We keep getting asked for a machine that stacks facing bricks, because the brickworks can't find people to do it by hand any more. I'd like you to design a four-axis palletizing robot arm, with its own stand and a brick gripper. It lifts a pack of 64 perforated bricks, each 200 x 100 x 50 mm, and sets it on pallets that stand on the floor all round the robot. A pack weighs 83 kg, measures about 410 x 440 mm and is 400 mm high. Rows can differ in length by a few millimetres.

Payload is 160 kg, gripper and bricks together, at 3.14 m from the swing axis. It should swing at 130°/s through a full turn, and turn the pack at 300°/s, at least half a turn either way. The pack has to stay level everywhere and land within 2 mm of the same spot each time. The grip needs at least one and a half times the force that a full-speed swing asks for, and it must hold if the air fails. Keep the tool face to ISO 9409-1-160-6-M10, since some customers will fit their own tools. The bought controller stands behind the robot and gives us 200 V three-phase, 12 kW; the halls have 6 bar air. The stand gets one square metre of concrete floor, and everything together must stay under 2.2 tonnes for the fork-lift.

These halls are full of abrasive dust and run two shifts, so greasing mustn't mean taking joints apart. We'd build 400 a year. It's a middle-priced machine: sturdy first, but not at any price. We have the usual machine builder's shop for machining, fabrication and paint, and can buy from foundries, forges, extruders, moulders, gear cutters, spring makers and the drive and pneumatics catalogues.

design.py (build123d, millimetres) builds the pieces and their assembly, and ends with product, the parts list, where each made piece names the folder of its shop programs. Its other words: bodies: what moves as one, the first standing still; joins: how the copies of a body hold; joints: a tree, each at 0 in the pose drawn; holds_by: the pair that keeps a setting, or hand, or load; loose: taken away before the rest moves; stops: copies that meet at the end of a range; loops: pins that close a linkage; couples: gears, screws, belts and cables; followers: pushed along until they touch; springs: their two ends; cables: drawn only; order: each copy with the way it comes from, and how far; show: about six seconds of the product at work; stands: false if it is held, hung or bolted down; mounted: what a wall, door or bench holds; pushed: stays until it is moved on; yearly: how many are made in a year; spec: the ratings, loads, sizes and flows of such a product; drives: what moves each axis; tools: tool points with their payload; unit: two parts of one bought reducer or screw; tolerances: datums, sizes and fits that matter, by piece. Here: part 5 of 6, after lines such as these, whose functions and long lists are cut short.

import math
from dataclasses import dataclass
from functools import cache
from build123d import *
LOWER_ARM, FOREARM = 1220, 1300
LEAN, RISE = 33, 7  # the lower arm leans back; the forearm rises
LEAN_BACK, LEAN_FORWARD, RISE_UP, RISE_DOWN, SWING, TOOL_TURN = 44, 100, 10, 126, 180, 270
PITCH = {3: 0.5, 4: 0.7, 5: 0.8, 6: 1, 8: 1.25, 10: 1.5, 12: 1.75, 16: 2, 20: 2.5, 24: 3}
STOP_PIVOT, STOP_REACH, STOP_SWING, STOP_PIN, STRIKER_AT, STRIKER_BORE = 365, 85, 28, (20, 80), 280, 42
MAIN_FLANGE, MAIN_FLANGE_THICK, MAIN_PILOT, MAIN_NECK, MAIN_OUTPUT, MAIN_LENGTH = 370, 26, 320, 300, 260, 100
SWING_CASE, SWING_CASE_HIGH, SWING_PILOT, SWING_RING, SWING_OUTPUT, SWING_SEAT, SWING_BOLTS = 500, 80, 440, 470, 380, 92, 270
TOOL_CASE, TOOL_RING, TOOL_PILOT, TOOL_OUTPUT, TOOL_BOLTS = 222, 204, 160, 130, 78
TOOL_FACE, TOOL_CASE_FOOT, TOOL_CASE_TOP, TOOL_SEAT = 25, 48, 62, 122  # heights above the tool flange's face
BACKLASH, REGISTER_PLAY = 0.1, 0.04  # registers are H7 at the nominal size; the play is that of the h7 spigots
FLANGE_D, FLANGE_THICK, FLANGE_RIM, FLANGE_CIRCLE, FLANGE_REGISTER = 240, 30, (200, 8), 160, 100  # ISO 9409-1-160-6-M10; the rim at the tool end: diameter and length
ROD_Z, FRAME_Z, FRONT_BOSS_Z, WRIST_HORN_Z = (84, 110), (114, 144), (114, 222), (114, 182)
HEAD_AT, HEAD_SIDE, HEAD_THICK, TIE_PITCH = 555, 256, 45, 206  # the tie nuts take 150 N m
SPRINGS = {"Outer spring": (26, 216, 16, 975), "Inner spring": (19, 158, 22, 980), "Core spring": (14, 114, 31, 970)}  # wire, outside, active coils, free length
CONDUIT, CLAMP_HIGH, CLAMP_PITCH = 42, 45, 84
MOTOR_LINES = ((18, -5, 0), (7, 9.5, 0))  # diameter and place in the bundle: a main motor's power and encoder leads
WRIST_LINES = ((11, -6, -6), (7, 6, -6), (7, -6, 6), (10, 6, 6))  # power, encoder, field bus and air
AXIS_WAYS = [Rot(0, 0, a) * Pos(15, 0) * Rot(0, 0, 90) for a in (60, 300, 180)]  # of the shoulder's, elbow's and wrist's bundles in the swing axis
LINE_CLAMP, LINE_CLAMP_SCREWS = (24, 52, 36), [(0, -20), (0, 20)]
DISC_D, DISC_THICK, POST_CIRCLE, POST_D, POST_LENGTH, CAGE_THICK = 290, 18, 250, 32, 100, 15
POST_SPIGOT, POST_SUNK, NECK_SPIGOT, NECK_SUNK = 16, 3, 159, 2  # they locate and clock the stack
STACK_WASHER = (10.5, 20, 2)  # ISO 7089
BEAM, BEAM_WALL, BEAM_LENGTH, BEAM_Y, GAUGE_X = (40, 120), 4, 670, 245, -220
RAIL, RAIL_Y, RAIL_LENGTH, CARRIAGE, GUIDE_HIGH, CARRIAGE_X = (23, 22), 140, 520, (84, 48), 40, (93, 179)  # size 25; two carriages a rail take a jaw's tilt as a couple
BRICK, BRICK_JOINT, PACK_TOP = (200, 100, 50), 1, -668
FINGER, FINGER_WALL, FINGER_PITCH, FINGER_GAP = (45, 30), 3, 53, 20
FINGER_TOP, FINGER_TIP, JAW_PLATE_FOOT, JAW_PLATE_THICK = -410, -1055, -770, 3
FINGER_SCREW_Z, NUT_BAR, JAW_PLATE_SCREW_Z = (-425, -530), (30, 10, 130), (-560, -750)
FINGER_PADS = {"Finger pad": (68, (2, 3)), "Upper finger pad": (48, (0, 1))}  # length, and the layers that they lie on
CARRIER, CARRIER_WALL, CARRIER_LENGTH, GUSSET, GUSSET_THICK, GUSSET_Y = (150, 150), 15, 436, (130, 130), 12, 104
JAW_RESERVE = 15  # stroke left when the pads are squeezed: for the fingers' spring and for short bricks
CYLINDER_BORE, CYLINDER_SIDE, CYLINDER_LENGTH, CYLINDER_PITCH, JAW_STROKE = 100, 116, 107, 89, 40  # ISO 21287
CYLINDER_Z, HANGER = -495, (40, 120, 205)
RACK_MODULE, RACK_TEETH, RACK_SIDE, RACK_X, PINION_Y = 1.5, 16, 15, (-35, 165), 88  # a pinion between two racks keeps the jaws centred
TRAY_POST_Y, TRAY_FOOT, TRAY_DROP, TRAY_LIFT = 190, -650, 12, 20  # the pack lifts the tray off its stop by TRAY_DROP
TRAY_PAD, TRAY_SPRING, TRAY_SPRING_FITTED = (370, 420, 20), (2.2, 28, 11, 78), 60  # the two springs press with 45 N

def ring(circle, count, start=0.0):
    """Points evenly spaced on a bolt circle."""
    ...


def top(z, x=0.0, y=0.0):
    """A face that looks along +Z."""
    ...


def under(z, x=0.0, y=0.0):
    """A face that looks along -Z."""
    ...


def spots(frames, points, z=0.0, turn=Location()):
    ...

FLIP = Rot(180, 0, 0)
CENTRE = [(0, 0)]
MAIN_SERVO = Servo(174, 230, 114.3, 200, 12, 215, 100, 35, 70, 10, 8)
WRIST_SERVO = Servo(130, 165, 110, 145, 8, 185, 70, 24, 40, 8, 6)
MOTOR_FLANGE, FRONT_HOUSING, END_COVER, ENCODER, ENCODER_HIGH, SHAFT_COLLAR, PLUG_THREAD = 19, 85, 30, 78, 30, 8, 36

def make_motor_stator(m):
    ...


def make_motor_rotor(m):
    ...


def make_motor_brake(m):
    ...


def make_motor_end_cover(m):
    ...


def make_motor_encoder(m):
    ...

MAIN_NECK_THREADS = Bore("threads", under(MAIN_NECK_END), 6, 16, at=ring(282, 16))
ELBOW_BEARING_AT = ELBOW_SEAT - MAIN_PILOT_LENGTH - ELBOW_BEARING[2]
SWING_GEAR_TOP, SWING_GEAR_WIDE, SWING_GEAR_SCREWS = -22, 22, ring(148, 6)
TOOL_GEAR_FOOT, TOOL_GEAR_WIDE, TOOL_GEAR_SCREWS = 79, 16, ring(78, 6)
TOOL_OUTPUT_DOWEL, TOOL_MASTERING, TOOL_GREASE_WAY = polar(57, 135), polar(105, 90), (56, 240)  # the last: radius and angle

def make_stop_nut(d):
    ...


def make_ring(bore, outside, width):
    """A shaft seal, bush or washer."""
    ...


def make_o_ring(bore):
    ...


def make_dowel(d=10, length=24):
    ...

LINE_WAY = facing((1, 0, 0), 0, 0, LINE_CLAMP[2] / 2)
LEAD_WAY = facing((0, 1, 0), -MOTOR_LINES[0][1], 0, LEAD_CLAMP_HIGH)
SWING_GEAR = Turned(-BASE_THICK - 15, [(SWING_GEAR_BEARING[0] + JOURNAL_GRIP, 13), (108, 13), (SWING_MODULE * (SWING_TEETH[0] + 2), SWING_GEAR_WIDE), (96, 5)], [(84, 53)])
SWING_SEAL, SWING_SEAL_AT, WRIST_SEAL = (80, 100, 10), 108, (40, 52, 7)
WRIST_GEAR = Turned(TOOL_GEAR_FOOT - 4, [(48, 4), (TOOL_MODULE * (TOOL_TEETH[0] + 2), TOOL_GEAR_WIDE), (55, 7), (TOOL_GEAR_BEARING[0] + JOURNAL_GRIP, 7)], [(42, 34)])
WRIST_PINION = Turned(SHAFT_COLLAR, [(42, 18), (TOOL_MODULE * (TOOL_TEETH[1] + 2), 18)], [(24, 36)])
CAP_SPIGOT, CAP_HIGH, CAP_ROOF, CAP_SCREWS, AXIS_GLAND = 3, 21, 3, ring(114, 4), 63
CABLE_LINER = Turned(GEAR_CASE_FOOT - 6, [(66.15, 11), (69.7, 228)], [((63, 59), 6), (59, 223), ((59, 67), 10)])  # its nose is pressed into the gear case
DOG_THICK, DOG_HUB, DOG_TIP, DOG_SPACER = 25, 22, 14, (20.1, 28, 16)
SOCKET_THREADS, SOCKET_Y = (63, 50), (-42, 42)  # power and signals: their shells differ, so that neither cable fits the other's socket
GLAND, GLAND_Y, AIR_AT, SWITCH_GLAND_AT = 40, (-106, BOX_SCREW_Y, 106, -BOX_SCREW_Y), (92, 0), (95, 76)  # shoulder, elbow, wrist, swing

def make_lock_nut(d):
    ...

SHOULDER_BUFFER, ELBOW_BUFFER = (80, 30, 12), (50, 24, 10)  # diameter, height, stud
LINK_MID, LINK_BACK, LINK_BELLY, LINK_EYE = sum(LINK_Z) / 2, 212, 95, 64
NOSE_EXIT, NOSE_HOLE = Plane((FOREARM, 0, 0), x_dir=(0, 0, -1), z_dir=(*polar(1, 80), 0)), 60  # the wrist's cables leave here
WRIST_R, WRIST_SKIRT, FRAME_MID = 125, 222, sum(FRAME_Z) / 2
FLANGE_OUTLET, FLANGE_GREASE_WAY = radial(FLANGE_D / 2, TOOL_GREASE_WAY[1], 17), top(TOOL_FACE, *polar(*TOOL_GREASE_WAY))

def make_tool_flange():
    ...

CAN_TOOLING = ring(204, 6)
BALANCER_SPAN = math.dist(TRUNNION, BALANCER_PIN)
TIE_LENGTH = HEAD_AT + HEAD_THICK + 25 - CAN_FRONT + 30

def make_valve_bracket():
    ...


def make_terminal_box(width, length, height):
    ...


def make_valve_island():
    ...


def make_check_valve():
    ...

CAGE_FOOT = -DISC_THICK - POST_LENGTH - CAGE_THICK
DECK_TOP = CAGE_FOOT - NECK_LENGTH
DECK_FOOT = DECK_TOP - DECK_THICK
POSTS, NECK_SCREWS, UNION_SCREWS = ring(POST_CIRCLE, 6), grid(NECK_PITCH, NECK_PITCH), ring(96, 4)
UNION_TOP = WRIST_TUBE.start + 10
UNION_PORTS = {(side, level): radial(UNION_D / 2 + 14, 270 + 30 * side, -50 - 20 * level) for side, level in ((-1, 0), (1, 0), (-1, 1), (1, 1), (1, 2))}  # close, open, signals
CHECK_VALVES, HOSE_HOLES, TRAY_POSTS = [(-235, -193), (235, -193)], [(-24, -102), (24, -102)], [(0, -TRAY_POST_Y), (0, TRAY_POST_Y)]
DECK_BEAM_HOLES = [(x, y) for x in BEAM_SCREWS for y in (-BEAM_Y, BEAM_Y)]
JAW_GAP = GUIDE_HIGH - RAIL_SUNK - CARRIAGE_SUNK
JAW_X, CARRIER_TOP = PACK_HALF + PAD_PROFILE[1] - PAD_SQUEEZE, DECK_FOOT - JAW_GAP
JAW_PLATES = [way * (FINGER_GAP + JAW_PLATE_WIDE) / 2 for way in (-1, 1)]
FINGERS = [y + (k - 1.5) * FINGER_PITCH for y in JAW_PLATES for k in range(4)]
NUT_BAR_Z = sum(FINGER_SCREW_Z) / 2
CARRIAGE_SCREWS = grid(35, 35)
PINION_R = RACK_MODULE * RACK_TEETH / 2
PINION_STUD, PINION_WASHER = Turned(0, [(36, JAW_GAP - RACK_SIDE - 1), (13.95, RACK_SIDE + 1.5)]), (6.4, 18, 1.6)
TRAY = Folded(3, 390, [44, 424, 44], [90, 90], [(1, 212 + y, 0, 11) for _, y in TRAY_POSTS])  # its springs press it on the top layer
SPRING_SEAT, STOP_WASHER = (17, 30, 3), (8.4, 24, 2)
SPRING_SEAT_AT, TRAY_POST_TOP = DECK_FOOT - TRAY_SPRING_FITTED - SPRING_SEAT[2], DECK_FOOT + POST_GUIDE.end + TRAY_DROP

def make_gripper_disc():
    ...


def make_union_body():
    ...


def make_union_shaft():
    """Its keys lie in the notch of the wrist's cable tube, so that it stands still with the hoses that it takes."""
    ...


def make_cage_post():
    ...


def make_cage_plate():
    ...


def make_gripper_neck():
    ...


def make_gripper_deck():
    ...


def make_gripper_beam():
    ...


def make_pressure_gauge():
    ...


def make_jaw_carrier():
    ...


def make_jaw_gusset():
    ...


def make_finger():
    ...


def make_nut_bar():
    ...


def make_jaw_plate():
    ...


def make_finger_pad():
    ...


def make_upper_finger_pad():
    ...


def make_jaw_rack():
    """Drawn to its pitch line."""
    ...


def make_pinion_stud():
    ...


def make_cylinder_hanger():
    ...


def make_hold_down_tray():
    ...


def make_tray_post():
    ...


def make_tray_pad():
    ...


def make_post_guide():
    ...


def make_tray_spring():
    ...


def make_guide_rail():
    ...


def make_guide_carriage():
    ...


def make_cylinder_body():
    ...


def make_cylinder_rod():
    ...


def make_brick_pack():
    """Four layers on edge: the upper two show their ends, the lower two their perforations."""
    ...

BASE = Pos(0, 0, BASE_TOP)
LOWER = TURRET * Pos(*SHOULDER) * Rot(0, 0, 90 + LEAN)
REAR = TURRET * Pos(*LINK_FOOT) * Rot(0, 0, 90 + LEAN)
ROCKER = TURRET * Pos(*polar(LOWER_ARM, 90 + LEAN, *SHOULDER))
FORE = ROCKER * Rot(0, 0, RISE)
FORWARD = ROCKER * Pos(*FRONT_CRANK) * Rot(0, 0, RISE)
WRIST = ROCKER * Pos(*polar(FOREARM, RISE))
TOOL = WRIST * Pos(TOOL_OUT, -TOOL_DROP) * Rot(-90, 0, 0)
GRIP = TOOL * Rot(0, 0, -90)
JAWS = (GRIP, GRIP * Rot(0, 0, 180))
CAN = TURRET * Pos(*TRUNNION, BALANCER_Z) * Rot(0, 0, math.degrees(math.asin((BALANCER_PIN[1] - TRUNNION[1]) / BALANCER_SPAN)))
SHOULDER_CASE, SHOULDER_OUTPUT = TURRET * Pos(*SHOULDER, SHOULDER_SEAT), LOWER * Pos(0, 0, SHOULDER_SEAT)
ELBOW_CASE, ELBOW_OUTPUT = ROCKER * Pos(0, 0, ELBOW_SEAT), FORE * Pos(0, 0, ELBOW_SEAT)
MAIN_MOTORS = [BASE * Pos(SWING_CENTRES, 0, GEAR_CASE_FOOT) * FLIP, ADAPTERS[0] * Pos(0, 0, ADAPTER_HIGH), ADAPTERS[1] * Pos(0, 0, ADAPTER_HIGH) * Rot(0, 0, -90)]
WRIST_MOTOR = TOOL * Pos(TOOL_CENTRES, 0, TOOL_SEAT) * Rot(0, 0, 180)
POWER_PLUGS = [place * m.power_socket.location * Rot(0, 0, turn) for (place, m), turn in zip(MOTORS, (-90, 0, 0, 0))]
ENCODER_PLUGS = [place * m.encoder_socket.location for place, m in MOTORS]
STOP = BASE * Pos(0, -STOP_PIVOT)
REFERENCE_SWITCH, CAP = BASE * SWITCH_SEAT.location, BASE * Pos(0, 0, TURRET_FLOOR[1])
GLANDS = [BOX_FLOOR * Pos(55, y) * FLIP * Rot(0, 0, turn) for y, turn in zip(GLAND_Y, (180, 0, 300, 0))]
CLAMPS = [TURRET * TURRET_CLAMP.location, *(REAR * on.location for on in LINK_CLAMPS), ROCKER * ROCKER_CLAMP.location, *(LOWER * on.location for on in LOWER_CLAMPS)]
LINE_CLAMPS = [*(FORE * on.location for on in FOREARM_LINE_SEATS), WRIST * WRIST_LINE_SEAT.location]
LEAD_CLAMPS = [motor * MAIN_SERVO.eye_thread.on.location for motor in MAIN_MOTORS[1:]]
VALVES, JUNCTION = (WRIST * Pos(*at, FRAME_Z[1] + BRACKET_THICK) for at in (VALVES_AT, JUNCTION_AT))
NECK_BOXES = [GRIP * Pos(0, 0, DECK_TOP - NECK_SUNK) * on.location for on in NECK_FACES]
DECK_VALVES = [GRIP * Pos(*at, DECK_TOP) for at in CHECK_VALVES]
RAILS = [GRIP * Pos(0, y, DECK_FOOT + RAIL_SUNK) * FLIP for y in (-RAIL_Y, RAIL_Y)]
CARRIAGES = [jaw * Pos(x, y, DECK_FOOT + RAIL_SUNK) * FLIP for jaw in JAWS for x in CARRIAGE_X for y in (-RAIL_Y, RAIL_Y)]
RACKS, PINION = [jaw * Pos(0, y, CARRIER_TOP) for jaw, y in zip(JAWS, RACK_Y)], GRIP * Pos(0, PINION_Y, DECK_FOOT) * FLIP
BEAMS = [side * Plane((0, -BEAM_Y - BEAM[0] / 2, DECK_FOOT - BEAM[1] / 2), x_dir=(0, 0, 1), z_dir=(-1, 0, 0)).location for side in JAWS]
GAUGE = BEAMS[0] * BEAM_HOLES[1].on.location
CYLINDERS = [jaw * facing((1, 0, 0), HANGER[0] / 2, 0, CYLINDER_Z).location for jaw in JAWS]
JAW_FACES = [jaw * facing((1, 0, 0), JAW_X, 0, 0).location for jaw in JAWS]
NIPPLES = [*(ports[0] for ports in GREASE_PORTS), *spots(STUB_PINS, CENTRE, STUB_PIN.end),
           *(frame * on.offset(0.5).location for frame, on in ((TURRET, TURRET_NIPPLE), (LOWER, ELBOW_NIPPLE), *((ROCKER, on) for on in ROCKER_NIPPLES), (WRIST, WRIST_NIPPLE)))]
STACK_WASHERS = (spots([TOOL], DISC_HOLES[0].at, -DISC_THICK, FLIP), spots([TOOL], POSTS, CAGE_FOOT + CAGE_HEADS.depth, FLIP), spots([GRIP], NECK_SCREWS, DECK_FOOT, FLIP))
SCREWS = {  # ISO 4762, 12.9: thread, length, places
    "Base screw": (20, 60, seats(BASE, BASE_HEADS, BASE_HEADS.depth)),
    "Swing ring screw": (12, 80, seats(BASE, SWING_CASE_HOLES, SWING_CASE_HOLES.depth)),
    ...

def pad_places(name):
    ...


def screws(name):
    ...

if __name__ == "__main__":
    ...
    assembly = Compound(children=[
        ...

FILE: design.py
        WRIST_MOTOR * FLIP * Pos(0, 0, WRIST_PINION.end) * make_ring(6.6, 34, 3),  # Wrist pinion washer-1
        WRIST_MOTOR * make_motor_stator(WRIST_SERVO),  # Wrist motor stator-1
        WRIST_MOTOR * make_motor_rotor(WRIST_SERVO),  # Wrist motor rotor-1
        WRIST_MOTOR * make_motor_brake(WRIST_SERVO),  # Wrist motor brake-1
        WRIST_MOTOR * make_motor_end_cover(WRIST_SERVO),  # Wrist motor end cover-1
        WRIST_MOTOR * make_motor_encoder(WRIST_SERVO),  # Wrist motor encoder-1
        TOOL * make_tool_flange(),  # Tool flange-1
        TOOL * Pos(0, 0, TOOL_FACE - WRIST_SEAL[2]) * make_ring(*WRIST_SEAL),  # Wrist shaft seal-1
        TOOL * Pos(FLANGE_CIRCLE / 2, 0, -12) * make_dowel(),  # Tool dowel-1
        TOOL * Pos(*TOOL_OUTPUT_DOWEL, TOOL_FACE - 8) * make_dowel(6, 16),  # Flange dowel-1
        TOOL * FLANGE_GREASE_WAY.offset(-1.2).location * make_o_ring(7),  # Grease way O-ring-1
        WRIST * Pos(0, 0, FRAME_Z[1]) * make_valve_bracket(),  # Valve bracket-1
        VALVES * make_valve_island(),  # Valve island-1
        JUNCTION * make_terminal_box(90, 120, 80),  # Junction box-1
        TOOL * make_gripper_disc(),  # Gripper disc-1
        GRIP * make_union_body(),  # Rotary union body-1
        GRIP * make_union_shaft(),  # Rotary union shaft-1
        *[place * make_cage_post() for place in spots([TOOL], POSTS, -DISC_THICK - POST_LENGTH)],  # Cage post
        TOOL * Pos(0, 0, CAGE_FOOT) * make_cage_plate(),  # Cage plate-1
        *[place * make_ring(*STACK_WASHER) for places in STACK_WASHERS for place in places],  # Stack washer
        GRIP * Pos(0, 0, DECK_TOP - NECK_SUNK) * make_gripper_neck(),  # Gripper neck-1
        *[place * make_terminal_box(140, 100, 55) for place in NECK_BOXES],  # Sensor box
        GRIP * Pos(0, 0, DECK_FOOT) * make_gripper_deck(),  # Gripper deck-1
        *[place * make_check_valve() for place in DECK_VALVES],  # Check valve
        *[place * make_gripper_beam() for place in BEAMS],  # Gripper beam
        GAUGE * make_pressure_gauge(),  # Pressure gauge-1
        GAUGE * Pos(0, 0, -BEAM_WALL - 6) * make_lock_nut(12),  # Gauge nut-1
        *[place * make_stop_nut(8) for place in spots([GRIP], DECK_BEAM_HOLES, DECK_FOOT - BEAM_WALL, FLIP)],  # Beam nut
        *[place * make_guide_rail() for place in RAILS],  # Guide rail
        *[place * make_guide_carriage() for place in CARRIAGES],  # Guide carriage
        GRIP * Pos(0, 0, DECK_FOOT) * make_cylinder_hanger(),  # Cylinder hanger-1
        *[place * make_cylinder_body() for place in CYLINDERS],  # Cylinder body
        *[place * make_cylinder_rod() for place in CYLINDERS],  # Cylinder rod
        *[jaw * Plane((JAW_X, 0, CARRIER_TOP), x_dir=(-1, 0, 0), z_dir=(0, -1, 0)).location * make_jaw_carrier() for jaw in JAWS],  # Jaw carrier
        *[jaw * Plane((JAW_X - CARRIER_WALL, y + GUSSET_THICK / 2, CARRIER_TOP - CARRIER_WALL), x_dir=(-1, 0, 0), z_dir=(0, -1, 0)).location * make_jaw_gusset() for jaw in JAWS for y in (-GUSSET_Y, GUSSET_Y)],  # Jaw gusset
        *[place * make_finger() for place in spots(JAWS, [(JAW_X + FINGER[1] / 2, y) for y in FINGERS], FINGER_TIP, Rot(0, 0, 90))],  # Finger
        *[place * make_jaw_plate() for place in spots(JAW_FACES, [(y, JAW_PLATE_FOOT) for y in JAW_PLATES], FINGER[1])],  # Jaw plate
        *[place * make_nut_bar() for place in spots(JAWS, [(JAW_X + FINGER_WALL + NUT_BAR[1] / 2, y) for y in FINGERS], NUT_BAR_Z, Rot(0, 0, 90))],  # Nut bar
        *[place * make_finger_pad() for place in pad_places("Finger pad")],  # Finger pad
        *[place * make_upper_finger_pad() for place in pad_places("Upper finger pad")],  # Upper finger pad
        *[place * make_jaw_rack() for place in RACKS],  # Jaw rack
        PINION * make_pinion_stud(),  # Pinion stud-1
        PINION * Pos(0, 0, JAW_GAP - RACK_SIDE - 0.5) * make_ring(14, 2 * PINION_R - BACKLASH, RACK_SIDE + 1),  # Jaw pinion-1
        PINION * Pos(0, 0, PINION_STUD.end) * make_ring(*PINION_WASHER),  # Pinion washer-1
        *[place * make_post_guide() for place in spots([GRIP], TRAY_POSTS, DECK_FOOT)],  # Post guide
        *[place * make_tray_spring() for place in spots([GRIP], TRAY_POSTS, DECK_FOOT - TRAY_SPRING_FITTED)],  # Tray spring
        *[place * make_ring(*SPRING_SEAT) for place in spots([GRIP], TRAY_POSTS, SPRING_SEAT_AT)],  # Seat washer
        *[place * make_ring(*STOP_WASHER) for place in spots([GRIP], TRAY_POSTS, TRAY_POST_TOP)],  # Stop washer
        *[place * make_tray_post() for place in spots([GRIP], TRAY_POSTS, TRAY_FOOT + TRAY.thick)],  # Tray post
        GRIP * Pos(0, -TRAY.flats[1] / 2, TRAY_FOOT) * Rot(0, 0, 90) * TRAY.places()[1].inverse() * make_hold_down_tray(),  # Hold-down tray-1
        GRIP * Pos(0, 0, TRAY_FOOT - TRAY_PAD[2]) * make_tray_pad(),  # Tray pad-1
        GRIP * Pos(0, 0, PACK_TOP) * make_brick_pack(),  # Brick pack-1
        *screws("Base screw"),  # Base screw
        *screws("Swing ring screw"),  # Swing ring screw
        *screws("Swing output screw"),  # Swing output screw
        *screws("Swing gear screw"),  # Swing gear screw
        *screws("Gear case screw"),  # Gear case screw
        *screws("Swing pinion screw"),  # Swing pinion screw
        *screws("Main motor screw"),  # Main motor screw
        *screws("Grease plug"),  # Grease plug
        *screws("Stop screw"),  # Stop screw
        *screws("Switch screw"),  # Switch screw
        *screws("Cap screw"),  # Cap screw
        *screws("Line clamp screw"),  # Line clamp screw
        *screws("Box screw"),  # Box screw
        *screws("Box cover screw"),  # Box cover screw
        *screws("Board screw"),  # Board screw
        *screws("Battery screw"),  # Battery screw
        *screws("Reducer ring screw"),  # Reducer ring screw
        *screws("Reducer case screw"),  # Reducer case screw
        *screws("Outer presser screw"),  # Outer presser screw
        *screws("Inner presser screw"),  # Inner presser screw
        *screws("Reducer output screw"),  # Reducer output screw
        *screws("Input gear screw"),  # Input gear screw
        *screws("Support pin screw"),  # Support pin screw
        *screws("Stub pin screw"),  # Stub pin screw
        *screws("Link pin screw"),  # Link pin screw
        *screws("Pin end screw"),  # Pin end screw
        *screws("Piston screw"),  # Piston screw
        *screws("Can cover screw"),  # Can cover screw
        *screws("Balancer pin screw"),  # Balancer pin screw
        *screws("Elbow cover screw"),  # Elbow cover screw
        *screws("Forearm cover screw"),  # Forearm cover screw
        *screws("Wrist cover screw"),  # Wrist cover screw
        *screws("Clamp screw"),  # Clamp screw
        *screws("Outlet screw"),  # Outlet screw
        *screws("Wrist ring screw"),  # Wrist ring screw
        *screws("Wrist case screw"),  # Wrist case screw
        *screws("Wrist gear screw"),  # Wrist gear screw
        *screws("Wrist pinion screw"),  # Wrist pinion screw
        *screws("Wrist motor screw"),  # Wrist motor screw
        *screws("Flange screw"),  # Flange screw
        *screws("Bracket screw"),  # Bracket screw
        *screws("Unit screw"),  # Unit screw
        *screws("Tool screw"),  # Tool screw
        *screws("Union screw"),  # Union screw
        *screws("Post screw"),  # Post screw
        *screws("Neck screw"),  # Neck screw
        *screws("Beam screw"),  # Beam screw
        *screws("Rail screw"),  # Rail screw
        *screws("Hanger screw"),  # Hanger screw
        *screws("Cylinder screw"),  # Cylinder screw
        *screws("Carriage screw"),  # Carriage screw
        *screws("Cylinder rod screw"),  # Cylinder rod screw
        *screws("Finger screw"),  # Finger screw
        *screws("Jaw plate screw"),  # Jaw plate screw
        *screws("Rack screw"),  # Rack screw
        *screws("Stud screw"),  # Stud screw
        *screws("Pinion screw"),  # Pinion screw
        *screws("Tray post screw"),  # Tray post screw
        *screws("Tray screw"),  # Tray screw
    ])


# ---------------------------------------------------------------- the product
YELLOW, GREY, STAND, BLACK = "#f2c200 paint", "#6a6c72 paint", "#c4c3b6 paint", "#1b1b1d paint"
IRON, LIGHT_ALLOY, STEEL, PLATE, BAR, SHEET, GEAR_STEEL = "ductile iron", "aluminium A356", "steel C45", "mild steel S235", "aluminium 6061-T6", "aluminium 5052-H32", "case-hardening steel 16MnCr5"
MADE = {
    (PLATE, STAND): ["Floor plate", "Stand column", "Column cap"],
    ("cast iron", GREY): ["Base plate"],
    (IRON, YELLOW): ["Turret", "Lower arm", "Rear link", "Forward link", "Balancer can"],
    ("cast iron", YELLOW): ["Motor adapter"],
    (LIGHT_ALLOY, YELLOW): ["Rocker", "Forearm", "Wrist housing", "Wrist gear case", "Elbow cover"],
    ("cast iron", BLACK): ["Swing gear case"],
    (GEAR_STEEL, "steel"): ["Swing gear", "Swing pinion", "Wrist gear", "Wrist pinion", "Seal sleeve"],
    (STEEL, "blackened steel"): ["Swing cable tube", "Wrist cable tube", "Stop block", "Inner presser ring", "Support pin", "Link pin", "Pin sleeve", "Rocker pin", "Horn pin", "Pin cap", "Spring plate", "Rod eye",
                                 "Cone spacer", "Long cone spacer", "Pin shim", "Pinion stud"],
    ("alloy steel 42CrMo4", "chrome"): ["Balancer rod", "Balancer pin"],
    ("alloy steel 42CrMo4", "blackened steel"): ["Stop striker", "Stop dog"],
    (STEEL, "zinc steel"): ["Stub pin"],
    (STEEL, YELLOW): ["Tool flange", "Outer presser ring"],
    (PLATE, YELLOW): ["Can cover", "Balancer tube", "Balancer head"],
    ("spring steel", "blackened steel"): [*SPRINGS, "Tray spring"],
    ("phenolic laminate", "#7a4a22 plastic"): ["Balancer liner", "Spring guide"],
    ("steel DC01", GREY): ["Connector box", "Box end", "Box cover"],
    ("FR4", "green plastic"): ["Backup board"],
    (SHEET, YELLOW): ["Wrist cover", "Valve bracket", "Forearm cover"],
    (SHEET, BLACK): ["Hold-down tray"],
    ("foam", "black rubber"): [*FINGER_PADS, "Tray pad", "Box gasket"],
    ("acetal (POM)", "black plastic"): ["Post guide", "Cable liner"],
    (BAR, BLACK): ["Gripper disc", "Cage post", "Cage plate", "Gripper beam"],
    (BAR, "black anodised aluminium"): ["Tray post", "Harness cap"],
    (BAR, "aluminium"): ["Gripper neck", "Gripper deck", "Cylinder hanger", "Jaw carrier", "Jaw gusset", "Finger", "Jaw plate", "Nut bar"],
}
RIGHT, LEFT, FRONT, BACK, ABOVE, BELOW = [1, 0, 0], [-1, 0, 0], [0, 1, 0], [0, -1, 0], [0, 0, 1], [0, 0, -1]


def point(frame, x=0.0, y=0.0, z=0.0):
    return [round(v, 4) for v in (frame * Pos(x, y, z)).position]


def heading(frame, x, y, z):
    return [round(v, 6) for v in (frame * Pos(x, y, z)).position - frame.position]


def each(name, first=1, last=None):
    """The names of a piece's copies; all of them for a screw."""
    return [f"{name}-{k}" for k in range(first, (last or len(SCREWS[name][2])) + 1)]


def nth(k, *names):
    return [f"{name}-{k}" for name in names]


IN_A_JAW = {"Jaw carrier": 1, "Cylinder rod": 1, "Cylinder rod screw": 1, "Jaw rack": 1, "Rack screw": 2, "Jaw gusset": 2, "Jaw plate": 2, "Guide carriage": 4, "Finger": 8, "Nut bar": 8,
            "Finger pad": 16, "Upper finger pad": 16, "Jaw plate screw": 8, "Finger screw": 16, "Carriage screw": 16}


def of_jaw(k, name):
    return each(name, (k - 1) * IN_A_JAW[name] + 1, k * IN_A_JAW[name])


def thread(male, d, on, depth, at=CENTRE, pitch=None):
    return [{"male": male, "d": d, "pitch": pitch or PITCH[d], "from": point(on.location, x, y), "to": point(on.location, x, y, -depth)} for x, y in at]


def bought(name, finish, grams, material="steel", threads=None, **more):
    return {"bought": name, "finish": finish, "material": material, "grams": grams, **({"threads": threads} if threads else {}), **more}


def motor_pieces(kind, name, m, grams):
    return {f"{kind} motor stator": bought(name, BLACK, grams[0], threads=thread(False, PLUG_THREAD, m.power_socket, 10, pitch=1.5) + thread(False, 8, m.eye_thread.on, m.eye_thread.depth)),
            f"{kind} motor rotor": bought(name, "steel", grams[1], threads=thread(False, m.end_screw, under(-m.shaft_length), 25)),
            f"{kind} motor brake": bought(name, "steel", grams[2]),
            f"{kind} motor end cover": bought(name, "#c8202f paint", grams[3], "aluminium"),
            f"{kind} motor encoder": bought(name, "#c8202f plastic", 300, "PBT-GF30", thread(False, 12, m.encoder_socket, 8, pitch=1))}


def bearing_pieces(kind, name, grams):
    return {f"{kind} bearing {part}": bought(name, "steel", grams / 2) for part in ("inner", "outer")}


def motor(kind, k):
    return nth(k, *(f"{kind} motor {part}" for part in ("stator", "brake", "end cover", "encoder")))


def bearing(kind, *ks):
    return [f"{kind} bearing {part}-{k}" for k in ks for part in ("inner", "outer")]


def pivot_steps(way, *ks):
    """A pivot's bearing, then its seal; the sleeve's cone opens the lip."""
    return [put(bearing("Pivot", *ks), way, 60), *(put([f"{name}-{k}" for k in ks], way, 40) for name in ("Pivot seal", "Seal sleeve"))]


def nipple(k):
    return put(f"Grease nipple-{k}", heading(NIPPLES[k - 1], 0, 0, 1), 15)


def put(copies, way=None, travel=None, **more):
    return {"put": [copies] if isinstance(copies, str) else copies, **({"from": way, "travel": travel} if way else {}), **more}


def fasten(name, first=1, last=None, further=5):
    """Screws go in along their own axis."""
    _, length, places = SCREWS[name]
    return put(each(name, first, last), heading(places[first - 1], 0, 0, 1), length + further)


def group(name, *steps):
    return {"group": name, "steps": list(steps)}


def hinge(name, on, moves, frame, axis, **more):
    return {"name": name, "type": "hinge", "on": on, "moves": moves, "at": point(frame), "axis": axis, **more}


def via(body, frame, at, way):
    return [body, point(frame, *at), heading(frame, *Vector(way).normalized())]


def cable(d, finish, *through):
    return {"d": d, "finish": finish, "through": list(through)}


def main_drive(k, joint):
    """The steps that close the shoulder (1) or the elbow (2) over its reducer."""
    return [fasten("Reducer output screw", 12 * k - 11, 12 * k), put(f"Reducer case O-ring-{k}", RIGHT, 150), put(f"Motor adapter-{k}", RIGHT, 150), fasten("Reducer ring screw", 24 * k - 23, 24 * k),
            put(f"Grease nipple-{k + 1}", RIGHT, 60), fasten("Grease plug", 3 * k, 3 * k + 2), put(f"Main motor O-ring-{k + 1}", RIGHT, 60),
            group(f"{joint} motor", put([*motor("Main", k + 1), f"Main motor rotor-{k + 1}"]), put(f"Main reducer input gear-{k}", LEFT, 80), fasten("Input gear screw", k, k)),
            put(f"@{joint} motor", RIGHT, 200), fasten("Main motor screw", 4 * k + 1, 4 * k + 4)]


def jaw_steps(k, outward, inward):
    """The steps that build the right (1) or left (2) jaw, and hang it on its carriages."""
    carriages = of_jaw(k, "Guide carriage")
    return [group(f"jaw {k}", put(f"Jaw carrier-{k}"), put(of_jaw(k, "Jaw gusset"), BELOW, 150), put(of_jaw(k, "Finger"), outward, 30), put(of_jaw(k, "Nut bar"), ABOVE, 150),
                  put(of_jaw(k, "Finger screw"), inward, 30), put(of_jaw(k, "Jaw plate"), outward, 30), put(of_jaw(k, "Jaw plate screw"), outward, 15),
                  *[put(of_jaw(k, name), inward, 30) for name in FINGER_PADS], put(f"Jaw rack-{k}", ABOVE, 30), put(of_jaw(k, "Rack screw"), ABOVE, 30)),
            put(carriages[:2], outward, 250), put(carriages[2:], outward, 250), put(nth(k, "Cylinder body", "Cylinder rod"), outward, 300), fasten("Cylinder screw", 4 * k - 3, 4 * k),
            put(f"@jaw {k}", outward, 400), put(of_jaw(k, "Carriage screw"), BELOW, 25), fasten("Cylinder rod screw", k, k, 40)]


def up_the_axis(k, x, y):
    """From a gland of the connector box, round a hanging loop that takes the twist, up through the swing axis; x and y place the line in its bundle."""
    (gx, gy, _), (ax, ay, _) = point(GLANDS[k], x, y), point(AXIS_WAYS[k], x, y)
    return [*(via("base", GLANDS[k], (x, y, z), ABOVE) for z in (-10, 30)), via("base", BASE, (gx, gy, -520), BELOW),
            via("base", BASE, ((gx + ax) / 2, (gy + ay) / 2, -520 - math.dist((gx, gy), (ax, ay)) / 2), (ax - gx, ay - gy, 0)), *(via("base", BASE, (ax, ay, z), ABOVE) for z in (-520, CABLE_LINER.start - 30)),
            *(via("turret", CAP, (ax, ay, CAP_HIGH + z), ABOVE) for z in (-12, 28))]


def into_plug(k, body, power):
    return via(body, POWER_PLUGS[k], (0, -45, 50), FRONT) if power else via(body, ENCODER_PLUGS[k], (0, 0, 40), BELOW)


def to_motor(k, body, d, x):
    """Through the clamp on the shoulder's (1) or the elbow's (2) motor, into a plug."""
    power, way = d == MOTOR_LINES[0][0], LEAD_CLAMPS[k - 1] * LEAD_WAY.location
    return [*(via(body, way, (x, 0, z), ABOVE) for z in (-8, 8)), *[via(body, way, (25, -20, 100), ABOVE)] * (not power), into_plug(k, body, power)]

def in_line_clamp(k, body, x, y):
    return [via(body, LINE_CLAMPS[k] * LINE_WAY.location, (x, y, way * LINE_CLAMP[0] / 2), ABOVE) for way in (-1, 1)]


def through_the_forearm(k, finish, *last):
    """From the left conduit's end, through the hollow elbow pin and the forearm's clamps, out of its nose, and to the clamp on the wrist in a loop 315 long, for a span of at most 260."""
    d, x, y = WRIST_LINES[k]
    return cable(d, finish, *(via("lower arm", LOWER, (LOWER_ARM - back, y, -280 - x), RIGHT) for back in (150, 50)), *(via("lower arm", LOWER, (LOWER_ARM + x, y, z), ABOVE) for z in (-230, -135)),
                 via("forearm", FORE, (330, 85 + y, -20 - x), RIGHT), *in_line_clamp(0, "forearm", x, y), *in_line_clamp(1, "forearm", x, y), via("forearm", FORE, (FOREARM - 85, y - 10, -x), RIGHT),
                 *(via("forearm", FORE * NOSE_EXIT.location, (x, y, z), ABOVE) for z in (76, 100)), *in_line_clamp(2, "wrist", x, y), *last)


def into_the_union(x, y):
    """In through the wrist's window and down its hollow axis at x, y, to the shaft of the rotary union."""
    return [via("wrist", WRIST, (235 + y, -45 - x, FRAME_MID), BELOW), *(via("wrist", GRIP, (x, y, z), BELOW) for z in (TOOL_SEAT + 10, UNION_TOP))]


def out_of_the_union(side, level):
    """From a port of the union's body, out between the cage's posts, to the left (-1) or right (1)."""
    port = UNION_PORTS[side, level]
    return [*(via("tool", GRIP * port.location, (0, 0, z), ABOVE) for z in (0, 75)), via("tool", GRIP, port.z_dir * (195 - 11 * level) + Vector(0, 0, -140), BELOW)]


def in_clamp(k, body, x=0):
    return via(body, CLAMPS[k], (x, 0, CLAMP_HIGH), RIGHT)


def to_cylinder(side, dx, dy, x, z=0):
    """Down through the deck to a port or switch of a cylinder."""
    hole_x, hole_y = HOSE_HOLES[1]
    return [via("tool", GRIP, (side * (hole_x + dx), hole_y + dy, DECK_TOP), BELOW), via("tool", GRIP, (side * (hole_x + dx), hole_y + dy, CARRIER_TOP - 20), BELOW),
            via("tool", GRIP, (side * x, -CYLINDER_SIDE / 2, CYLINDER_Z + z), FRONT)]


def gripper_hoses(side):
    """A cylinder's hoses. The closing one runs through a check valve, which keeps the grip if the air fails; a pilot tube from the opening port lifts it."""
    valve = DECK_VALVES[side > 0]
    return [cable(8, HOSE, *out_of_the_union(side, 0), via("tool", GRIP, (120 * side, -170, -250), BELOW), via("tool", valve, (-42 * side, 0, 22), (side, 0, 0))),
            cable(8, HOSE, via("tool", valve, (42 * side, 0, 22), (side, 0, 0)), via("tool", valve, (85 * side, 40, 25), FRONT), via("tool", valve, (40 * side, 88, 30), (-side, 0, 0)),
                  via("tool", valve, (-140 * side, 91, 42), (-side, 0, 0)), *to_cylinder(side, 7, 0, 100)),
            cable(8, HOSE, *out_of_the_union(side, 1), via("tool", GRIP, (75 * side, -150, -245), (-0.3 * side, 0.3, -1)), *to_cylinder(side, -7, 0, 35)),
            cable(4, HOSE, via("tool", valve, (0, 0, 72), ABOVE), via("tool", GRIP, (170 * side, -150, DECK_TOP + 100), (-side, 0.4, -0.1)), *to_cylinder(side, 0, -9, 35, -7))]


def register(d, *at):
    """A large seat, which is measured on the machine and finished to H7."""
    return {"at": list(at), "d": d, "size": "H7"}


MAIN_MOTOR = "AC servo motor 5.5 kW 40 N m 4000 rpm 200 V, peak 115 N m, with brake 35 N m, absolute encoder and shaft seal"
WRIST_MOTOR_NAME = "AC servo motor 2.7 kW 12 N m 4000 rpm 200 V, with brake 8 N m, absolute encoder and shaft seal"
SWING_REDUCER = "hollow cycloidal reducer of the RV-500C class, flange 500 to order, ratio 37.34, 4900 N m, with main bearings and shaft seal"
MAIN_REDUCER = "cycloidal reducer of the RV-500N class, flange 370 to order, ratio 159, 4900 N m, with main bearings and shaft seal"
WRIST_REDUCER = "hollow cycloidal reducer RV-50C, ratio 32.54, 490 N m, with main bearings and shaft seal"
GUIDE, CYLINDER = "profile rail guide size 25, 520 long, with four carriages", "pneumatic compact cylinder ISO 21287, bore 100, stroke 40, 5.5 bar, with extended rod and two reed switches"
UNION, RACK_SET = "rotary union with two air ways, 10 bar, and a slip ring of six ways, 24 V 2 A", "rack set, module 1.5: two racks 15 x 15 x 200 and an idler pinion of 16 teeth"
HOSE, LEAD, SHEATH = "#2f8fd0 plastic", "black rubber", "#45413c plastic"
CAN_PLUGS = each("Can plug", 1, len(CAN_TOOLING))

product = {
    "name": "Four-axis palletizing robot arm with brick gripper",
    "yearly": 400,
    "pieces": {
        **{name: {"folder": name.lower().replace(" ", "_").replace("-", "_"), "material": material, "finish": finish} for (material, finish), names in MADE.items() for name in names},
        **{name: {"bought": f"ISO4762 M{d}x{length} with {'nylon patch' if d <= 5 else 'thread lock'}", "finish": "blackened steel"} for name, (d, length, _) in SCREWS.items()},
        **{f"{name} O-ring": {"bought": f"ORING {bore}x3", "material": "rubber NBR", "finish": "black rubber"} for name, bore in (
            ("Swing case", 445), ("Swing output", 325), ("Reducer case", MAIN_PILOT), ("Reducer output", 235), ("Main motor", 115), ("Wrist case", 170), ("Wrist output", 55), ("Wrist motor", 110), ("Grease way", 7))},
        **motor_pieces("Main", MAIN_MOTOR, MAIN_SERVO, (18000, 8000, 3700, 1000)),
        **motor_pieces("Wrist", WRIST_MOTOR_NAME, WRIST_SERVO, (6500, 2800, 1300, 500)),
        **bearing_pieces("Pivot", "tapered roller bearing 32010 X, 50 x 80 x 20", 370),
        **bearing_pieces("Support", "sealed ball bearing 6214-2RS, 70 x 125 x 24", 1100),
        **bearing_pieces("Elbow", "sealed crossed roller bearing RB 30025 UU, 300 x 360 x 25, with grease groove and holes", 5900),
        **bearing_pieces("Swing gear", "ball bearing 61820, 100 x 125 x 13", 310),
        **bearing_pieces("Wrist gear", "ball bearing 61810, 50 x 65 x 7", 52),
        "Swing reducer case": bought(SWING_REDUCER, BLACK, 45000),
        "Swing reducer output": bought(SWING_REDUCER, "blackened steel", 72000),
        "Swing reducer input": bought(SWING_REDUCER, "steel", 6000, threads=thread(False, 8, under(SWING_GEAR_TOP), 17, SWING_GEAR_SCREWS)),
        "Main reducer case": bought(MAIN_REDUCER, "blackened steel", 20000, threads=thread(False, 6, MAIN_NECK_THREADS.on, MAIN_NECK_THREADS.depth, MAIN_NECK_THREADS.at)),
        "Main reducer output": bought(MAIN_REDUCER, "steel", 36000),
        "Main reducer input gear": bought(MAIN_REDUCER, "steel", 1300),
        "Wrist reducer case": bought(WRIST_REDUCER, "blackened steel", 3900),
        "Wrist reducer output": bought(WRIST_REDUCER, "steel", 6000, threads=thread(False, 10, under(TOOL_FACE), 18, ring(TOOL_BOLTS, 8))),
        "Wrist reducer input": bought(WRIST_REDUCER, "steel", 550, threads=thread(False, 5, top(TOOL_GEAR_FOOT), 10, TOOL_GEAR_SCREWS)),
        "Swing shaft seal": bought("radial shaft seal DIN 3760 AS 80 x 100 x 10, with dust lip", "black rubber", 55, "rubber NBR"),
        "Wrist shaft seal": bought("radial shaft seal DIN 3760 AS 40 x 52 x 7, with dust lip", "black rubber", 12, "rubber NBR"),
        "Pivot seal": bought("radial shaft seal 60 x 80 x 7", "black rubber", 28, "rubber NBR"),
        "Swing pinion washer": bought("shaft end washer 9 x 42 x 4", "steel", 41),
        "Wrist pinion washer": bought("shaft end washer 6.6 x 34 x 3", "steel", 20),
        "Rod bush": bought("self-lubricating bronze bush 45 x 55 x 25, H7 when pressed into H7", "bronze", 165, "sintered bronze"),
        "Rod wiper": bought("rod wiper in a steel case 45 x 55 x 5", "black rubber", 10, "rubber NBR"),
        "Vent plug": bought("vent plug M12 x 1.5 with filter", "#d8d8d4 plastic", 6, "PA6", thread(True, 12, top(0), 7, pitch=1.5)),
        "Can plug": bought("rubber blanking plug 7.5 x 8, for a hole of 6.5 to 7", YELLOW, 0.4, "rubber NBR"),
        "Eye bush": bought("self-lubricating bronze bush 40 x 48 x 50, H7 when pressed into H7", "bronze", 230, "phosphor bronze"),
        "Tie rod": {"bought": f"ROD M20x{TIE_LENGTH}", "finish": "blackened steel"},
        "Tie nut": {"bought": "ISO4032 M20", "finish": "blackened steel"},
        **{f"{name} dowel": {"bought": "ISO2338 10x24"} for name in ("Gear case", "Swing case", "Swing output", "Reducer output", "Tool")},
        "Reducer case dowel": {"bought": "ISO2338 10x50"},
        "Stop dowel": bought("hardened dowel pin with pulling thread ISO 8735, 20 m6 x 80", "steel", 185),
        "Stack washer": {"bought": "ISO7089 M10"},
        "Flange dowel": {"bought": "ISO2338 6x16"},
        "Seat washer": {"bought": "ISO7089 M16"},
        "Stop washer": bought("large washer ISO 7093, 8.4 x 24 x 2", "zinc steel", 6),
        "Pinion washer": bought("large washer ISO 7093, 6.4 x 18 x 1.6", "zinc steel", 3),
        "Standoff": {"bought": "STANDOFF M3x8"},
        "Cover standoff": {"bought": "STANDOFF M4x6"},
        "Floor anchor": bought("bonded floor anchor M20 with nut and washer", "zinc steel", 290),
        "Grease nipple": bought("grease nipple DIN 71412 A, M8", "zinc steel", 6, threads=thread(True, 8, top(0), 6)),
        "Outlet plug": bought("screw plug DIN 906 M12 x 1.5, with thread sealant", "blackened steel", 7, threads=thread(True, 12, top(0), 10, pitch=1.5)),
        **{f"{joint} buffer": bought(f"polyurethane buffer {d} x {high} with stud M{stud}, 92 Shore A", "black rubber", grams, "TPU", thread(True, stud, top(0), 14))
           for joint, (d, high, stud), grams in (("Shoulder", SHOULDER_BUFFER, 290), ("Elbow", ELBOW_BUFFER, 95))},
        "Turret grommet": bought("split cable grommet for a hole of 40, with holes of 18 and 7", "black rubber", 18, "rubber NBR"),
        "Forearm grommet": bought("split cable grommet for a hole of 60, with holes of 11, 10, 7 and 7", "black rubber", 70, "rubber NBR"),
        "Dog spacer": bought("bronze bush 20 x 28 x 16", "bronze", 33, "sintered bronze"),
        "Box nut": {"bought": "CLINCH M4"},
        "Earth stud": {"bought": "STUD M6x16"},
        "Earth nut": {"bought": "ISO7040 M6"},
        "Beam nut": {"bought": "ISO7040 M8"},
        "Earth terminal": bought("ring terminal M6 for the earth wire, 10 mm2", "copper", 2, "copper"),
        "Power plug": bought("keyed angled motor plug, 3 + PE + 2 poles, for 10 mm2, 150 A peak, 75 A continuous, 500 V", BLACK, 380, "aluminium", thread(True, PLUG_THREAD, top(0), 8, pitch=1.5)),
        "Encoder plug": bought("keyed encoder plug M12, 10 poles", "zinc steel", 30, "zinc", thread(True, 12, top(0), 6, pitch=1)),
        "Panel socket": bought("keyed panel connector M63 for the controller's motor cable, 500 V: 13 crimp contacts for 10 mm2, 150 A peak, 75 A continuous, and 12 for 0.75 to 2.5 mm2", "zinc steel", 450, "zinc",
                               thread(True, SOCKET_THREADS[0], top(0), 12, pitch=1.5)),
        "Signal socket": bought("shielded panel connector M50 with three coding ribs, for the controller's signal cable, 50 V: 52 crimp contacts for 0.14 to 0.5 mm2, 5 A", "zinc steel", 260, "zinc",
                                thread(True, SOCKET_THREADS[1], top(0), 12, pitch=1.5)),
        **{f"{name} nut": bought(f"lock nut M{d} x 1.5", "brass", grams, "brass", thread(False, d, top(6), 6, pitch=1.5))
           for name, d, grams in (("Socket", SOCKET_THREADS[0], 50), ("Signal socket", SOCKET_THREADS[1], 36), ("Axis gland", AXIS_GLAND, 50), ("Switch gland", 12, 8))},
        **{f"{name} gland": bought(f"cable gland M{d} x 1.5, IP 66, with strain relief and a slit insert for {lines}", "black plastic", grams, "PA6", thread(True, d, top(0), 12, pitch=1.5))
           for name, d, lines, grams in (("Cable", GLAND, "18 and 7 mm", 55), ("Wrist", GLAND, "11, 10, 7 and 7 mm", 55), ("Axis", AXIS_GLAND, "eight lines of 7 to 18 mm", 140), ("Switch", 12, "5 mm", 8))},
        "Line clamp": bought("split cable clamp with a rubber insert for 11, 10, 7 and 7 mm", "#2b2b2b plastic", 45, "PA6-GF30"),
        "Lead clamp": bought("hinged cable clamp for 18 and 7 mm, swivelling on a post M8", "#2b2b2b plastic", 60, "PA6-GF30", thread(True, 8, top(0), 12)),
        "Reference switch": bought("inductive proximity switch 90 x 30 x 30, range 15, 24 V 15 mA, IP 67, with lead", "#d8d8d4 plastic", 150, "PBT-GF30"),
        "Gland nut": bought("lock nut M40 x 1.5", "brass", 26, "brass", thread(False, GLAND, top(6), 6, pitch=1.5)),
        "Air inlet": bought("push-in bulkhead union M20 for hose 10", "brass", 55, "brass", thread(True, 20, top(0), 12, pitch=1.5)),
        "Air inlet nut": bought("lock nut M20 x 1.5", "brass", 12, "brass", thread(False, 20, top(6), 6, pitch=1.5)),
        "Encoder backup cells": bought("holder with four alkaline D cells, 6 V, for the encoders' memory", "black plastic", 650, "PP"),
        "Conduit clamp": bought("hinged conduit clamp NW 36", "#2b2b2b plastic", 110, "PA6-GF30"),
        "Conduit elbow": bought("flanged conduit elbow NW 36", "#2b2b2b plastic", 150, "PA6-GF30"),
        "Valve island": bought("pneumatic valve island, five 5/2 valves, 24 V 1 W each, with regulator and pressure switch", "#3a3b3e paint", 1600, "aluminium"),
        "Junction box": bought("field bus junction box 24 V, IP 67", "#e8702a plastic", 500, "PC"),
        "Sensor box": bought("sensor terminal box 24 V, IP 67", "#a9aaa6 plastic", 350, "PC"),
        "Check valve": bought("piloted pneumatic check valve G1/4", BLACK, 380, "aluminium"),
        "Pressure gauge": bought("pressure gauge 50, 0 to 10 bar, with bulkhead stem M12 for tube 4", "#c9c9c4 plastic", 70, "ABS", thread(True, 12, top(0), 14, pitch=1.5)),
        "Gauge nut": bought("lock nut M12 x 1.5", "brass", 8, "brass", thread(False, 12, top(6), 6, pitch=1.5)),
        "Rotary union body": bought(UNION, BLACK, 950, "aluminium"),
        "Rotary union shaft": bought(UNION, "steel", 750),
        "Jaw rack": bought(RACK_SET, "steel", 310),
        "Jaw pinion": bought(RACK_SET, "steel", 37),
        "Guide rail": bought(GUIDE, "steel", 1670),
        "Guide carriage": bought(GUIDE, "steel", 510, threads=thread(False, 6, top(GUIDE_HIGH), 10, CARRIAGE_SCREWS)),
        "Cylinder body": bought(CYLINDER, "aluminium", 1900, "aluminium"),
        "Cylinder rod": bought(CYLINDER, "chrome", 1000, threads=thread(False, 12, top(JAW_X - CARRIER_WALL - HANGER[0] / 2), 24)),
        "Brick pack": bought("pack of 64 perforated facing bricks 200 x 100 x 50", "#9c8a68 paint", 83000, "ceramic", prop=True),
    },
    "bodies": {
        "base": ["Base plate-1"],
        "turret": ["Turret-1", "Swing reducer output-1", "Swing output O-ring-1", "Swing shaft seal-1", *each("Shoulder buffer", 1, 2), "Turret grommet-1", "Stop striker-1", "Swing output dowel-1", *each("Swing output screw"), *motor("Main", 2),
                   *nth(1, "Main reducer case", "Reducer case O-ring", "Motor adapter", "Support pin", "Support bearing inner", "Conduit clamp"), *nth(2, "Main motor O-ring", "Power plug", "Encoder plug", "Grease nipple"), *each("Grease plug", 3, 5),
                   *each("Reducer ring screw", 1, 24), *each("Main motor screw", 5, 8), *each("Support pin screw", 1, 8), *each("Pivot bearing outer", 1, 2), *each("Pivot bearing inner", 11, 12),
                   *each("Stub pin", 1, 2), *each("Pin shim", 1, 2), *each("Stub pin screw", 1, 16), *each("Clamp screw", 1, 2), *each("Conduit elbow", 1, 2), *each("Outlet screw"),
                   *nth(1, "Outlet plug", "Reducer case dowel", "Harness cap", "Axis gland", "Axis gland nut", "Lead clamp"), *each("Reducer case screw", 1, 2), *each("Cap screw"),
                   *each("Pivot seal", 1, 2), *each("Seal sleeve", 11, 12), *each("Grease nipple", 5, 6), "Grease nipple-9"],
        "lower arm": [*nth(1, "Lower arm", "Main reducer output", "Reducer output O-ring", "Support bearing outer", "Elbow bearing outer", "Outer presser ring", "Reducer output dowel", "Elbow cover", "Balancer pin"),
                      *nth(2, "Support pin", "Support bearing inner"), *each("Reducer output screw", 1, 12), *each("Support pin screw", 9), *each("Balancer pin screw"), *each("Elbow cover screw"),
                      *each("Conduit clamp", 5, 6), *each("Clamp screw", 9), *each("Outer presser screw"), "Outlet plug-2", "Grease nipple-10"],
        "rocker": [*nth(1, "Rocker", "Elbow bearing inner", "Inner presser ring"), *nth(2, "Main reducer case", "Reducer case O-ring", "Reducer case dowel", "Motor adapter"), *motor("Main", 3),
                   *each("Inner presser screw"), *each("Reducer case screw", 3), *each("Pivot seal", 3, 6), *each("Grease nipple", 11, 12), "Lead clamp-2",
                   *nth(3, "Main motor O-ring", "Power plug", "Encoder plug", "Grease nipple"), *each("Grease plug", 6, 8), *each("Reducer ring screw", 25), *each("Main motor screw", 9), *each("Pivot bearing outer", 3, 6), "Conduit clamp-4", *each("Clamp screw", 7, 8)],
        "rear link": ["Rear link-1", *each("Link pin", 1, 2), *each("Pin sleeve", 1, 2), *each("Link pin screw"), *each("Pin end screw", 1, 2), *each("Pivot bearing inner", 1, 4),
                      *each("Conduit clamp", 2, 3), *each("Clamp screw", 3, 6), *each("Cone spacer", 1, 2), *each("Seal sleeve", 1, 4)],
        "forearm": [*nth(1, "Forearm", "Forearm grommet", "Forearm cover"), *each("Forearm cover screw"), *each("Elbow buffer", 1, 2), "Outlet plug-3",
                    *each("Pivot seal", 9, 10), *each("Line clamp", 1, 2), *each("Line clamp screw", 1, 4),
                    *nth(2, "Main reducer output", "Reducer output O-ring", "Reducer output dowel", "Support bearing outer"), *each("Reducer output screw", 13), *each("Pivot bearing outer", 9, 10)],
        "forward link": [*nth(1, "Forward link", "Rocker pin", "Horn pin", "Long cone spacer"), "Cone spacer-3", *each("Pin cap", 1, 2), *each("Pin end screw", 3), *each("Pivot bearing inner", 5, 8), *each("Seal sleeve", 5, 8)],
        "wrist": [*nth(1, "Wrist housing", "Wrist gear case", "Wrist reducer case", "Wrist case O-ring", "Wrist motor O-ring", "Wrist gear bearing outer", "Wrist cable tube", "Valve bracket", "Valve island", "Junction box", "Rotary union shaft"),
                  *motor("Wrist", 1), *nth(4, "Power plug", "Encoder plug", "Grease nipple"), "Grease plug-9", *each("Wrist cover", 1, 2), *each("Wrist cover screw"), *each("Stub pin", 3, 4), *each("Pin shim", 3, 4), *each("Stub pin screw", 17),
                  *each("Pivot bearing outer", 7, 8), *each("Pivot bearing inner", 9, 10), *each("Wrist ring screw"), *each("Wrist case screw"), *each("Wrist motor screw"), *each("Bracket screw"), *each("Unit screw", 1, 4),
                  *each("Pivot seal", 7, 8), *each("Seal sleeve", 9, 10), *each("Grease nipple", 7, 8), "Grease nipple-13", "Line clamp-3", *each("Line clamp screw", 5)],
        "tool": [*nth(1, "Tool flange", "Wrist reducer output", "Wrist output O-ring", "Grease way O-ring", "Wrist shaft seal", "Flange dowel", "Tool dowel", "Gripper disc", "Rotary union body", "Cage plate", "Gripper neck"),
                 *nth(1, "Gripper deck", "Cylinder hanger", "Pinion stud", "Pinion washer", "Pressure gauge", "Gauge nut"), "Outlet plug-4", *each("Cage post", 1, 6), *each("Stack washer", 1, 16), *each("Beam nut", 1, 8), *each("Unit screw", 5),
                 *[copy for name in ("Sensor box", "Check valve", "Gripper beam", "Guide rail", "Cylinder body", "Post guide", "Tray spring") for copy in each(name, 1, 2)],
                 *[copy for name in ("Flange", "Tool", "Union", "Post", "Neck", "Beam", "Rail", "Hanger", "Cylinder", "Stud", "Pinion") for copy in each(f"{name} screw")]],
        **{f"{side} jaw": [copy for name in IN_A_JAW for copy in of_jaw(k, name)] for k, side in ((1, "right"), (2, "left"))},
        "jaw pinion": ["Jaw pinion-1"],
        "hold-down": ["Hold-down tray-1", "Tray pad-1", *[copy for name in ("Tray post", "Seat washer", "Stop washer", "Tray post screw", "Tray screw") for copy in each(name, 1, 2)]],
        "balancer": [*nth(1, "Balancer can", "Can cover", "Vent plug", "Balancer tube", "Balancer liner", "Balancer head", "Rod bush", "Rod wiper", *SPRINGS), *each("Tie rod", 1, 4), *each("Tie nut", 1, 4),
                     *each("Can cover screw"), *CAN_PLUGS, *each("Pivot bearing outer", 11, 12), *each("Pivot seal", 11, 12)],
        "balancer rod": nth(1, "Balancer rod", "Spring plate", "Spring guide", "Piston screw", "Rod eye", "Eye bush"),
        "swing gear": [*nth(1, "Swing gear", "Swing reducer input", "Swing gear bearing inner"), *each("Swing gear screw")],
        "swing rotor": nth(1, "Main motor rotor", "Swing pinion", "Swing pinion washer", "Swing pinion screw"),
        "shoulder rotor": ["Main motor rotor-2", *nth(1, "Main reducer input gear", "Input gear screw")],
        "elbow rotor": ["Main motor rotor-3", *nth(2, "Main reducer input gear", "Input gear screw")],
        "wrist gear": [*nth(1, "Wrist gear", "Wrist reducer input", "Wrist gear bearing inner"), *each("Wrist gear screw")],
        "wrist rotor": nth(1, "Wrist motor rotor", "Wrist pinion", "Wrist pinion washer", "Wrist pinion screw"),
        "stop dog": ["Stop dog-1"],
        "pack": ["Brick pack-1"],
    },
    "joins": [
        *[[f"Stand column-{k}", other, "weld"] for k in range(1, 5) for other in ("Floor plate-1", f"Column cap-{k}")],  # MAG fillet welds all round
        *[[f"Pivot {part}-{2 * k + n}", f"{name}-1", "press"] for k, name in enumerate(("Turret", "Rocker", "Rocker", "Wrist housing", "Forearm", "Balancer can")) for n in (1, 2) for part in ("bearing outer", "seal")],
        *[[f"{a}-1", f"{b}-1", "press"] for a, b in (
            ("Support bearing outer", "Lower arm"), ("Swing gear bearing inner", "Swing gear"), ("Wrist gear bearing inner", "Wrist gear"),
            ("Swing cable tube", "Swing gear case"), ("Cable liner", "Swing gear case"), ("Wrist cable tube", "Wrist gear case"), ("Swing shaft seal", "Turret"), ("Wrist shaft seal", "Tool flange"), ("Rocker pin", "Forward link"),
            ("Horn pin", "Forward link"), ("Rod bush", "Balancer head"), ("Eye bush", "Rod eye"), ("Tool dowel", "Tool flange"), ("Gear case dowel", "Base plate"),
            ("Turret grommet", "Turret"), ("Forearm grommet", "Forearm"), ("Stop striker", "Turret"), ("Rod wiper", "Balancer head"), ("Swing case dowel", "Base plate"),
            ("Swing output dowel", "Turret"), ("Reducer case dowel", "Turret"), ("Reducer output dowel", "Lower arm"), ("Flange dowel", "Tool flange"), ("Post guide", "Gripper deck"))],
        *[[f"{a}-2", f"{b}-1", "press"] for a, b in (
            ("Support bearing outer", "Forearm"), ("Reducer case dowel", "Rocker"), ("Reducer output dowel", "Forearm"), ("Post guide", "Gripper deck"))],
        *[[copy, "Balancer can-1", "press"] for copy in CAN_PLUGS],
        *[[copy, "Connector box-1", "press"] for copy in (*each("Standoff", 1, 4), *each("Cover standoff", 1, 8), *each("Box nut", 1, 2), "Earth stud-1")],  # self-clinching
        *[[copy, "Connector box-1", "weld"] for copy in each("Box end", 1, 2)],  # TIG-welded tight, and ground flush at the lips
        *[[f"Jaw gusset-{k + 1}", f"Jaw carrier-{k // 2 + 1}", "weld"] for k in range(4)],  # TIG-welded in a jig
        *[[f"{name}-{k + 1}", f"Finger-{k // 2 + 1}", "glue"] for name in FINGER_PADS for k in range(2 * IN_A_JAW[name])],
        *[[copy, other, "press"] for copy in each("Stop dowel", 1, 3) for other in nth(1, "Base plate", "Stop block")],
        *[[f"{a}-1", f"{b}-1", "glue"] for a, b in (("Tray pad", "Hold-down tray"), ("Box gasket", "Box cover"), ("Balancer liner", "Balancer tube"), ("Spring guide", "Spring plate"))],
    ],
    "joints": [
        hinge("swing", "base", "turret", BASE * Pos(0, 0, SWING_CASE_HIGH / 2), ABOVE, range=[-SWING, SWING]),
        hinge("shoulder", "turret", "lower arm", SHOULDER_CASE, LEFT, range=[LEAN - LEAN_BACK, LEAN + LEAN_FORWARD]),
        hinge("rocker pivot", "lower arm", "rocker", ROCKER * Pos(0, 0, ELBOW_BEARING_AT), RIGHT),
        # shoulder and elbow are listed with their whole ranges, though the controller allows only pairs that keep the arms 37 degrees apart and the wrist off the turret
        hinge("elbow", "rocker", "forearm", ELBOW_CASE, RIGHT, range=[-RISE_DOWN - RISE, RISE_UP - RISE], after={"shoulder": LEAN + 73}),
        hinge("wrist pivot", "forearm", "wrist", WRIST, RIGHT),
        hinge("tool turn", "wrist", "tool", TOOL * Pos(0, 0, TOOL_CASE_FOOT), ABOVE, range=[-TOOL_TURN, TOOL_TURN]),
        hinge("rear link pivot", "turret", "rear link", REAR * Pos(0, 0, LINK_MID), LEFT),
        hinge("forward link pivot", "rocker", "forward link", FORWARD * Pos(0, 0, sum(FRONT_BOSS_Z) / 2), RIGHT),
        hinge("trunnions", "turret", "balancer", CAN, RIGHT),
        {"name": "balancer stroke", "type": "slide", "on": "balancer", "moves": "balancer rod", "at": point(CAN, HEAD_AT), "axis": heading(CAN, 1, 0, 0)},
        *[{"name": f"{side} jaw", "type": "slide", "on": "tool", "moves": f"{side} jaw", "at": point(jaw, sum(CARRIAGE_X) / 2, 0, CARRIER_TOP), "axis": way, "range": [-JAW_RESERVE, JAW_STROKE - JAW_RESERVE]}
          for side, jaw, way in (("right", JAWS[0], RIGHT), ("left", JAWS[1], LEFT))],
        hinge("jaw pinion", "tool", "jaw pinion", PINION * Pos(0, 0, JAW_GAP - RACK_SIDE / 2), BELOW),
        {"name": "hold-down", "type": "slide", "on": "tool", "moves": "hold-down", "at": point(GRIP, 0, 0, DECK_FOOT), "axis": ABOVE, "range": [-TRAY_DROP, TRAY_LIFT], "holds_by": "load"},
        {"name": "pack", "type": "slide", "on": "tool", "moves": "pack", "at": point(GRIP, 0, 0, PACK_TOP), "axis": BELOW, "range": [0, 450], "loose": True},
        hinge("swing gear", "base", "swing gear", BASE * Pos(0, 0, SWING_GEAR.start), ABOVE),
        hinge("swing rotor", "base", "swing rotor", MAIN_MOTORS[0], ABOVE),
        hinge("shoulder rotor", "turret", "shoulder rotor", MAIN_MOTORS[1], LEFT),
        hinge("elbow rotor", "rocker", "elbow rotor", MAIN_MOTORS[2], RIGHT),
        hinge("wrist gear", "wrist", "wrist gear", TOOL * Pos(0, 0, WRIST_GEAR.end), ABOVE),
        hinge("wrist rotor", "wrist", "wrist rotor", WRIST_MOTOR, ABOVE),
        hinge("stop dog", "base", "stop dog", STOP * Pos(0, 0, DOG_SPACER[2] + DOG_THICK / 2), ABOVE, range=[-STOP_SWING, STOP_SWING]),
    ],
    "loops": [
        {"between": ["rear link", "rocker"], "at": point(REAR, LOWER_ARM, 0, LINK_MID), "axis": RIGHT},
        {"between": ["forward link", "wrist"], "at": point(FORWARD, FOREARM, 0, sum(WRIST_HORN_Z) / 2), "axis": RIGHT},
        {"between": ["balancer rod", "lower arm"], "at": point(CAN, BALANCER_SPAN), "axis": RIGHT},
    ],
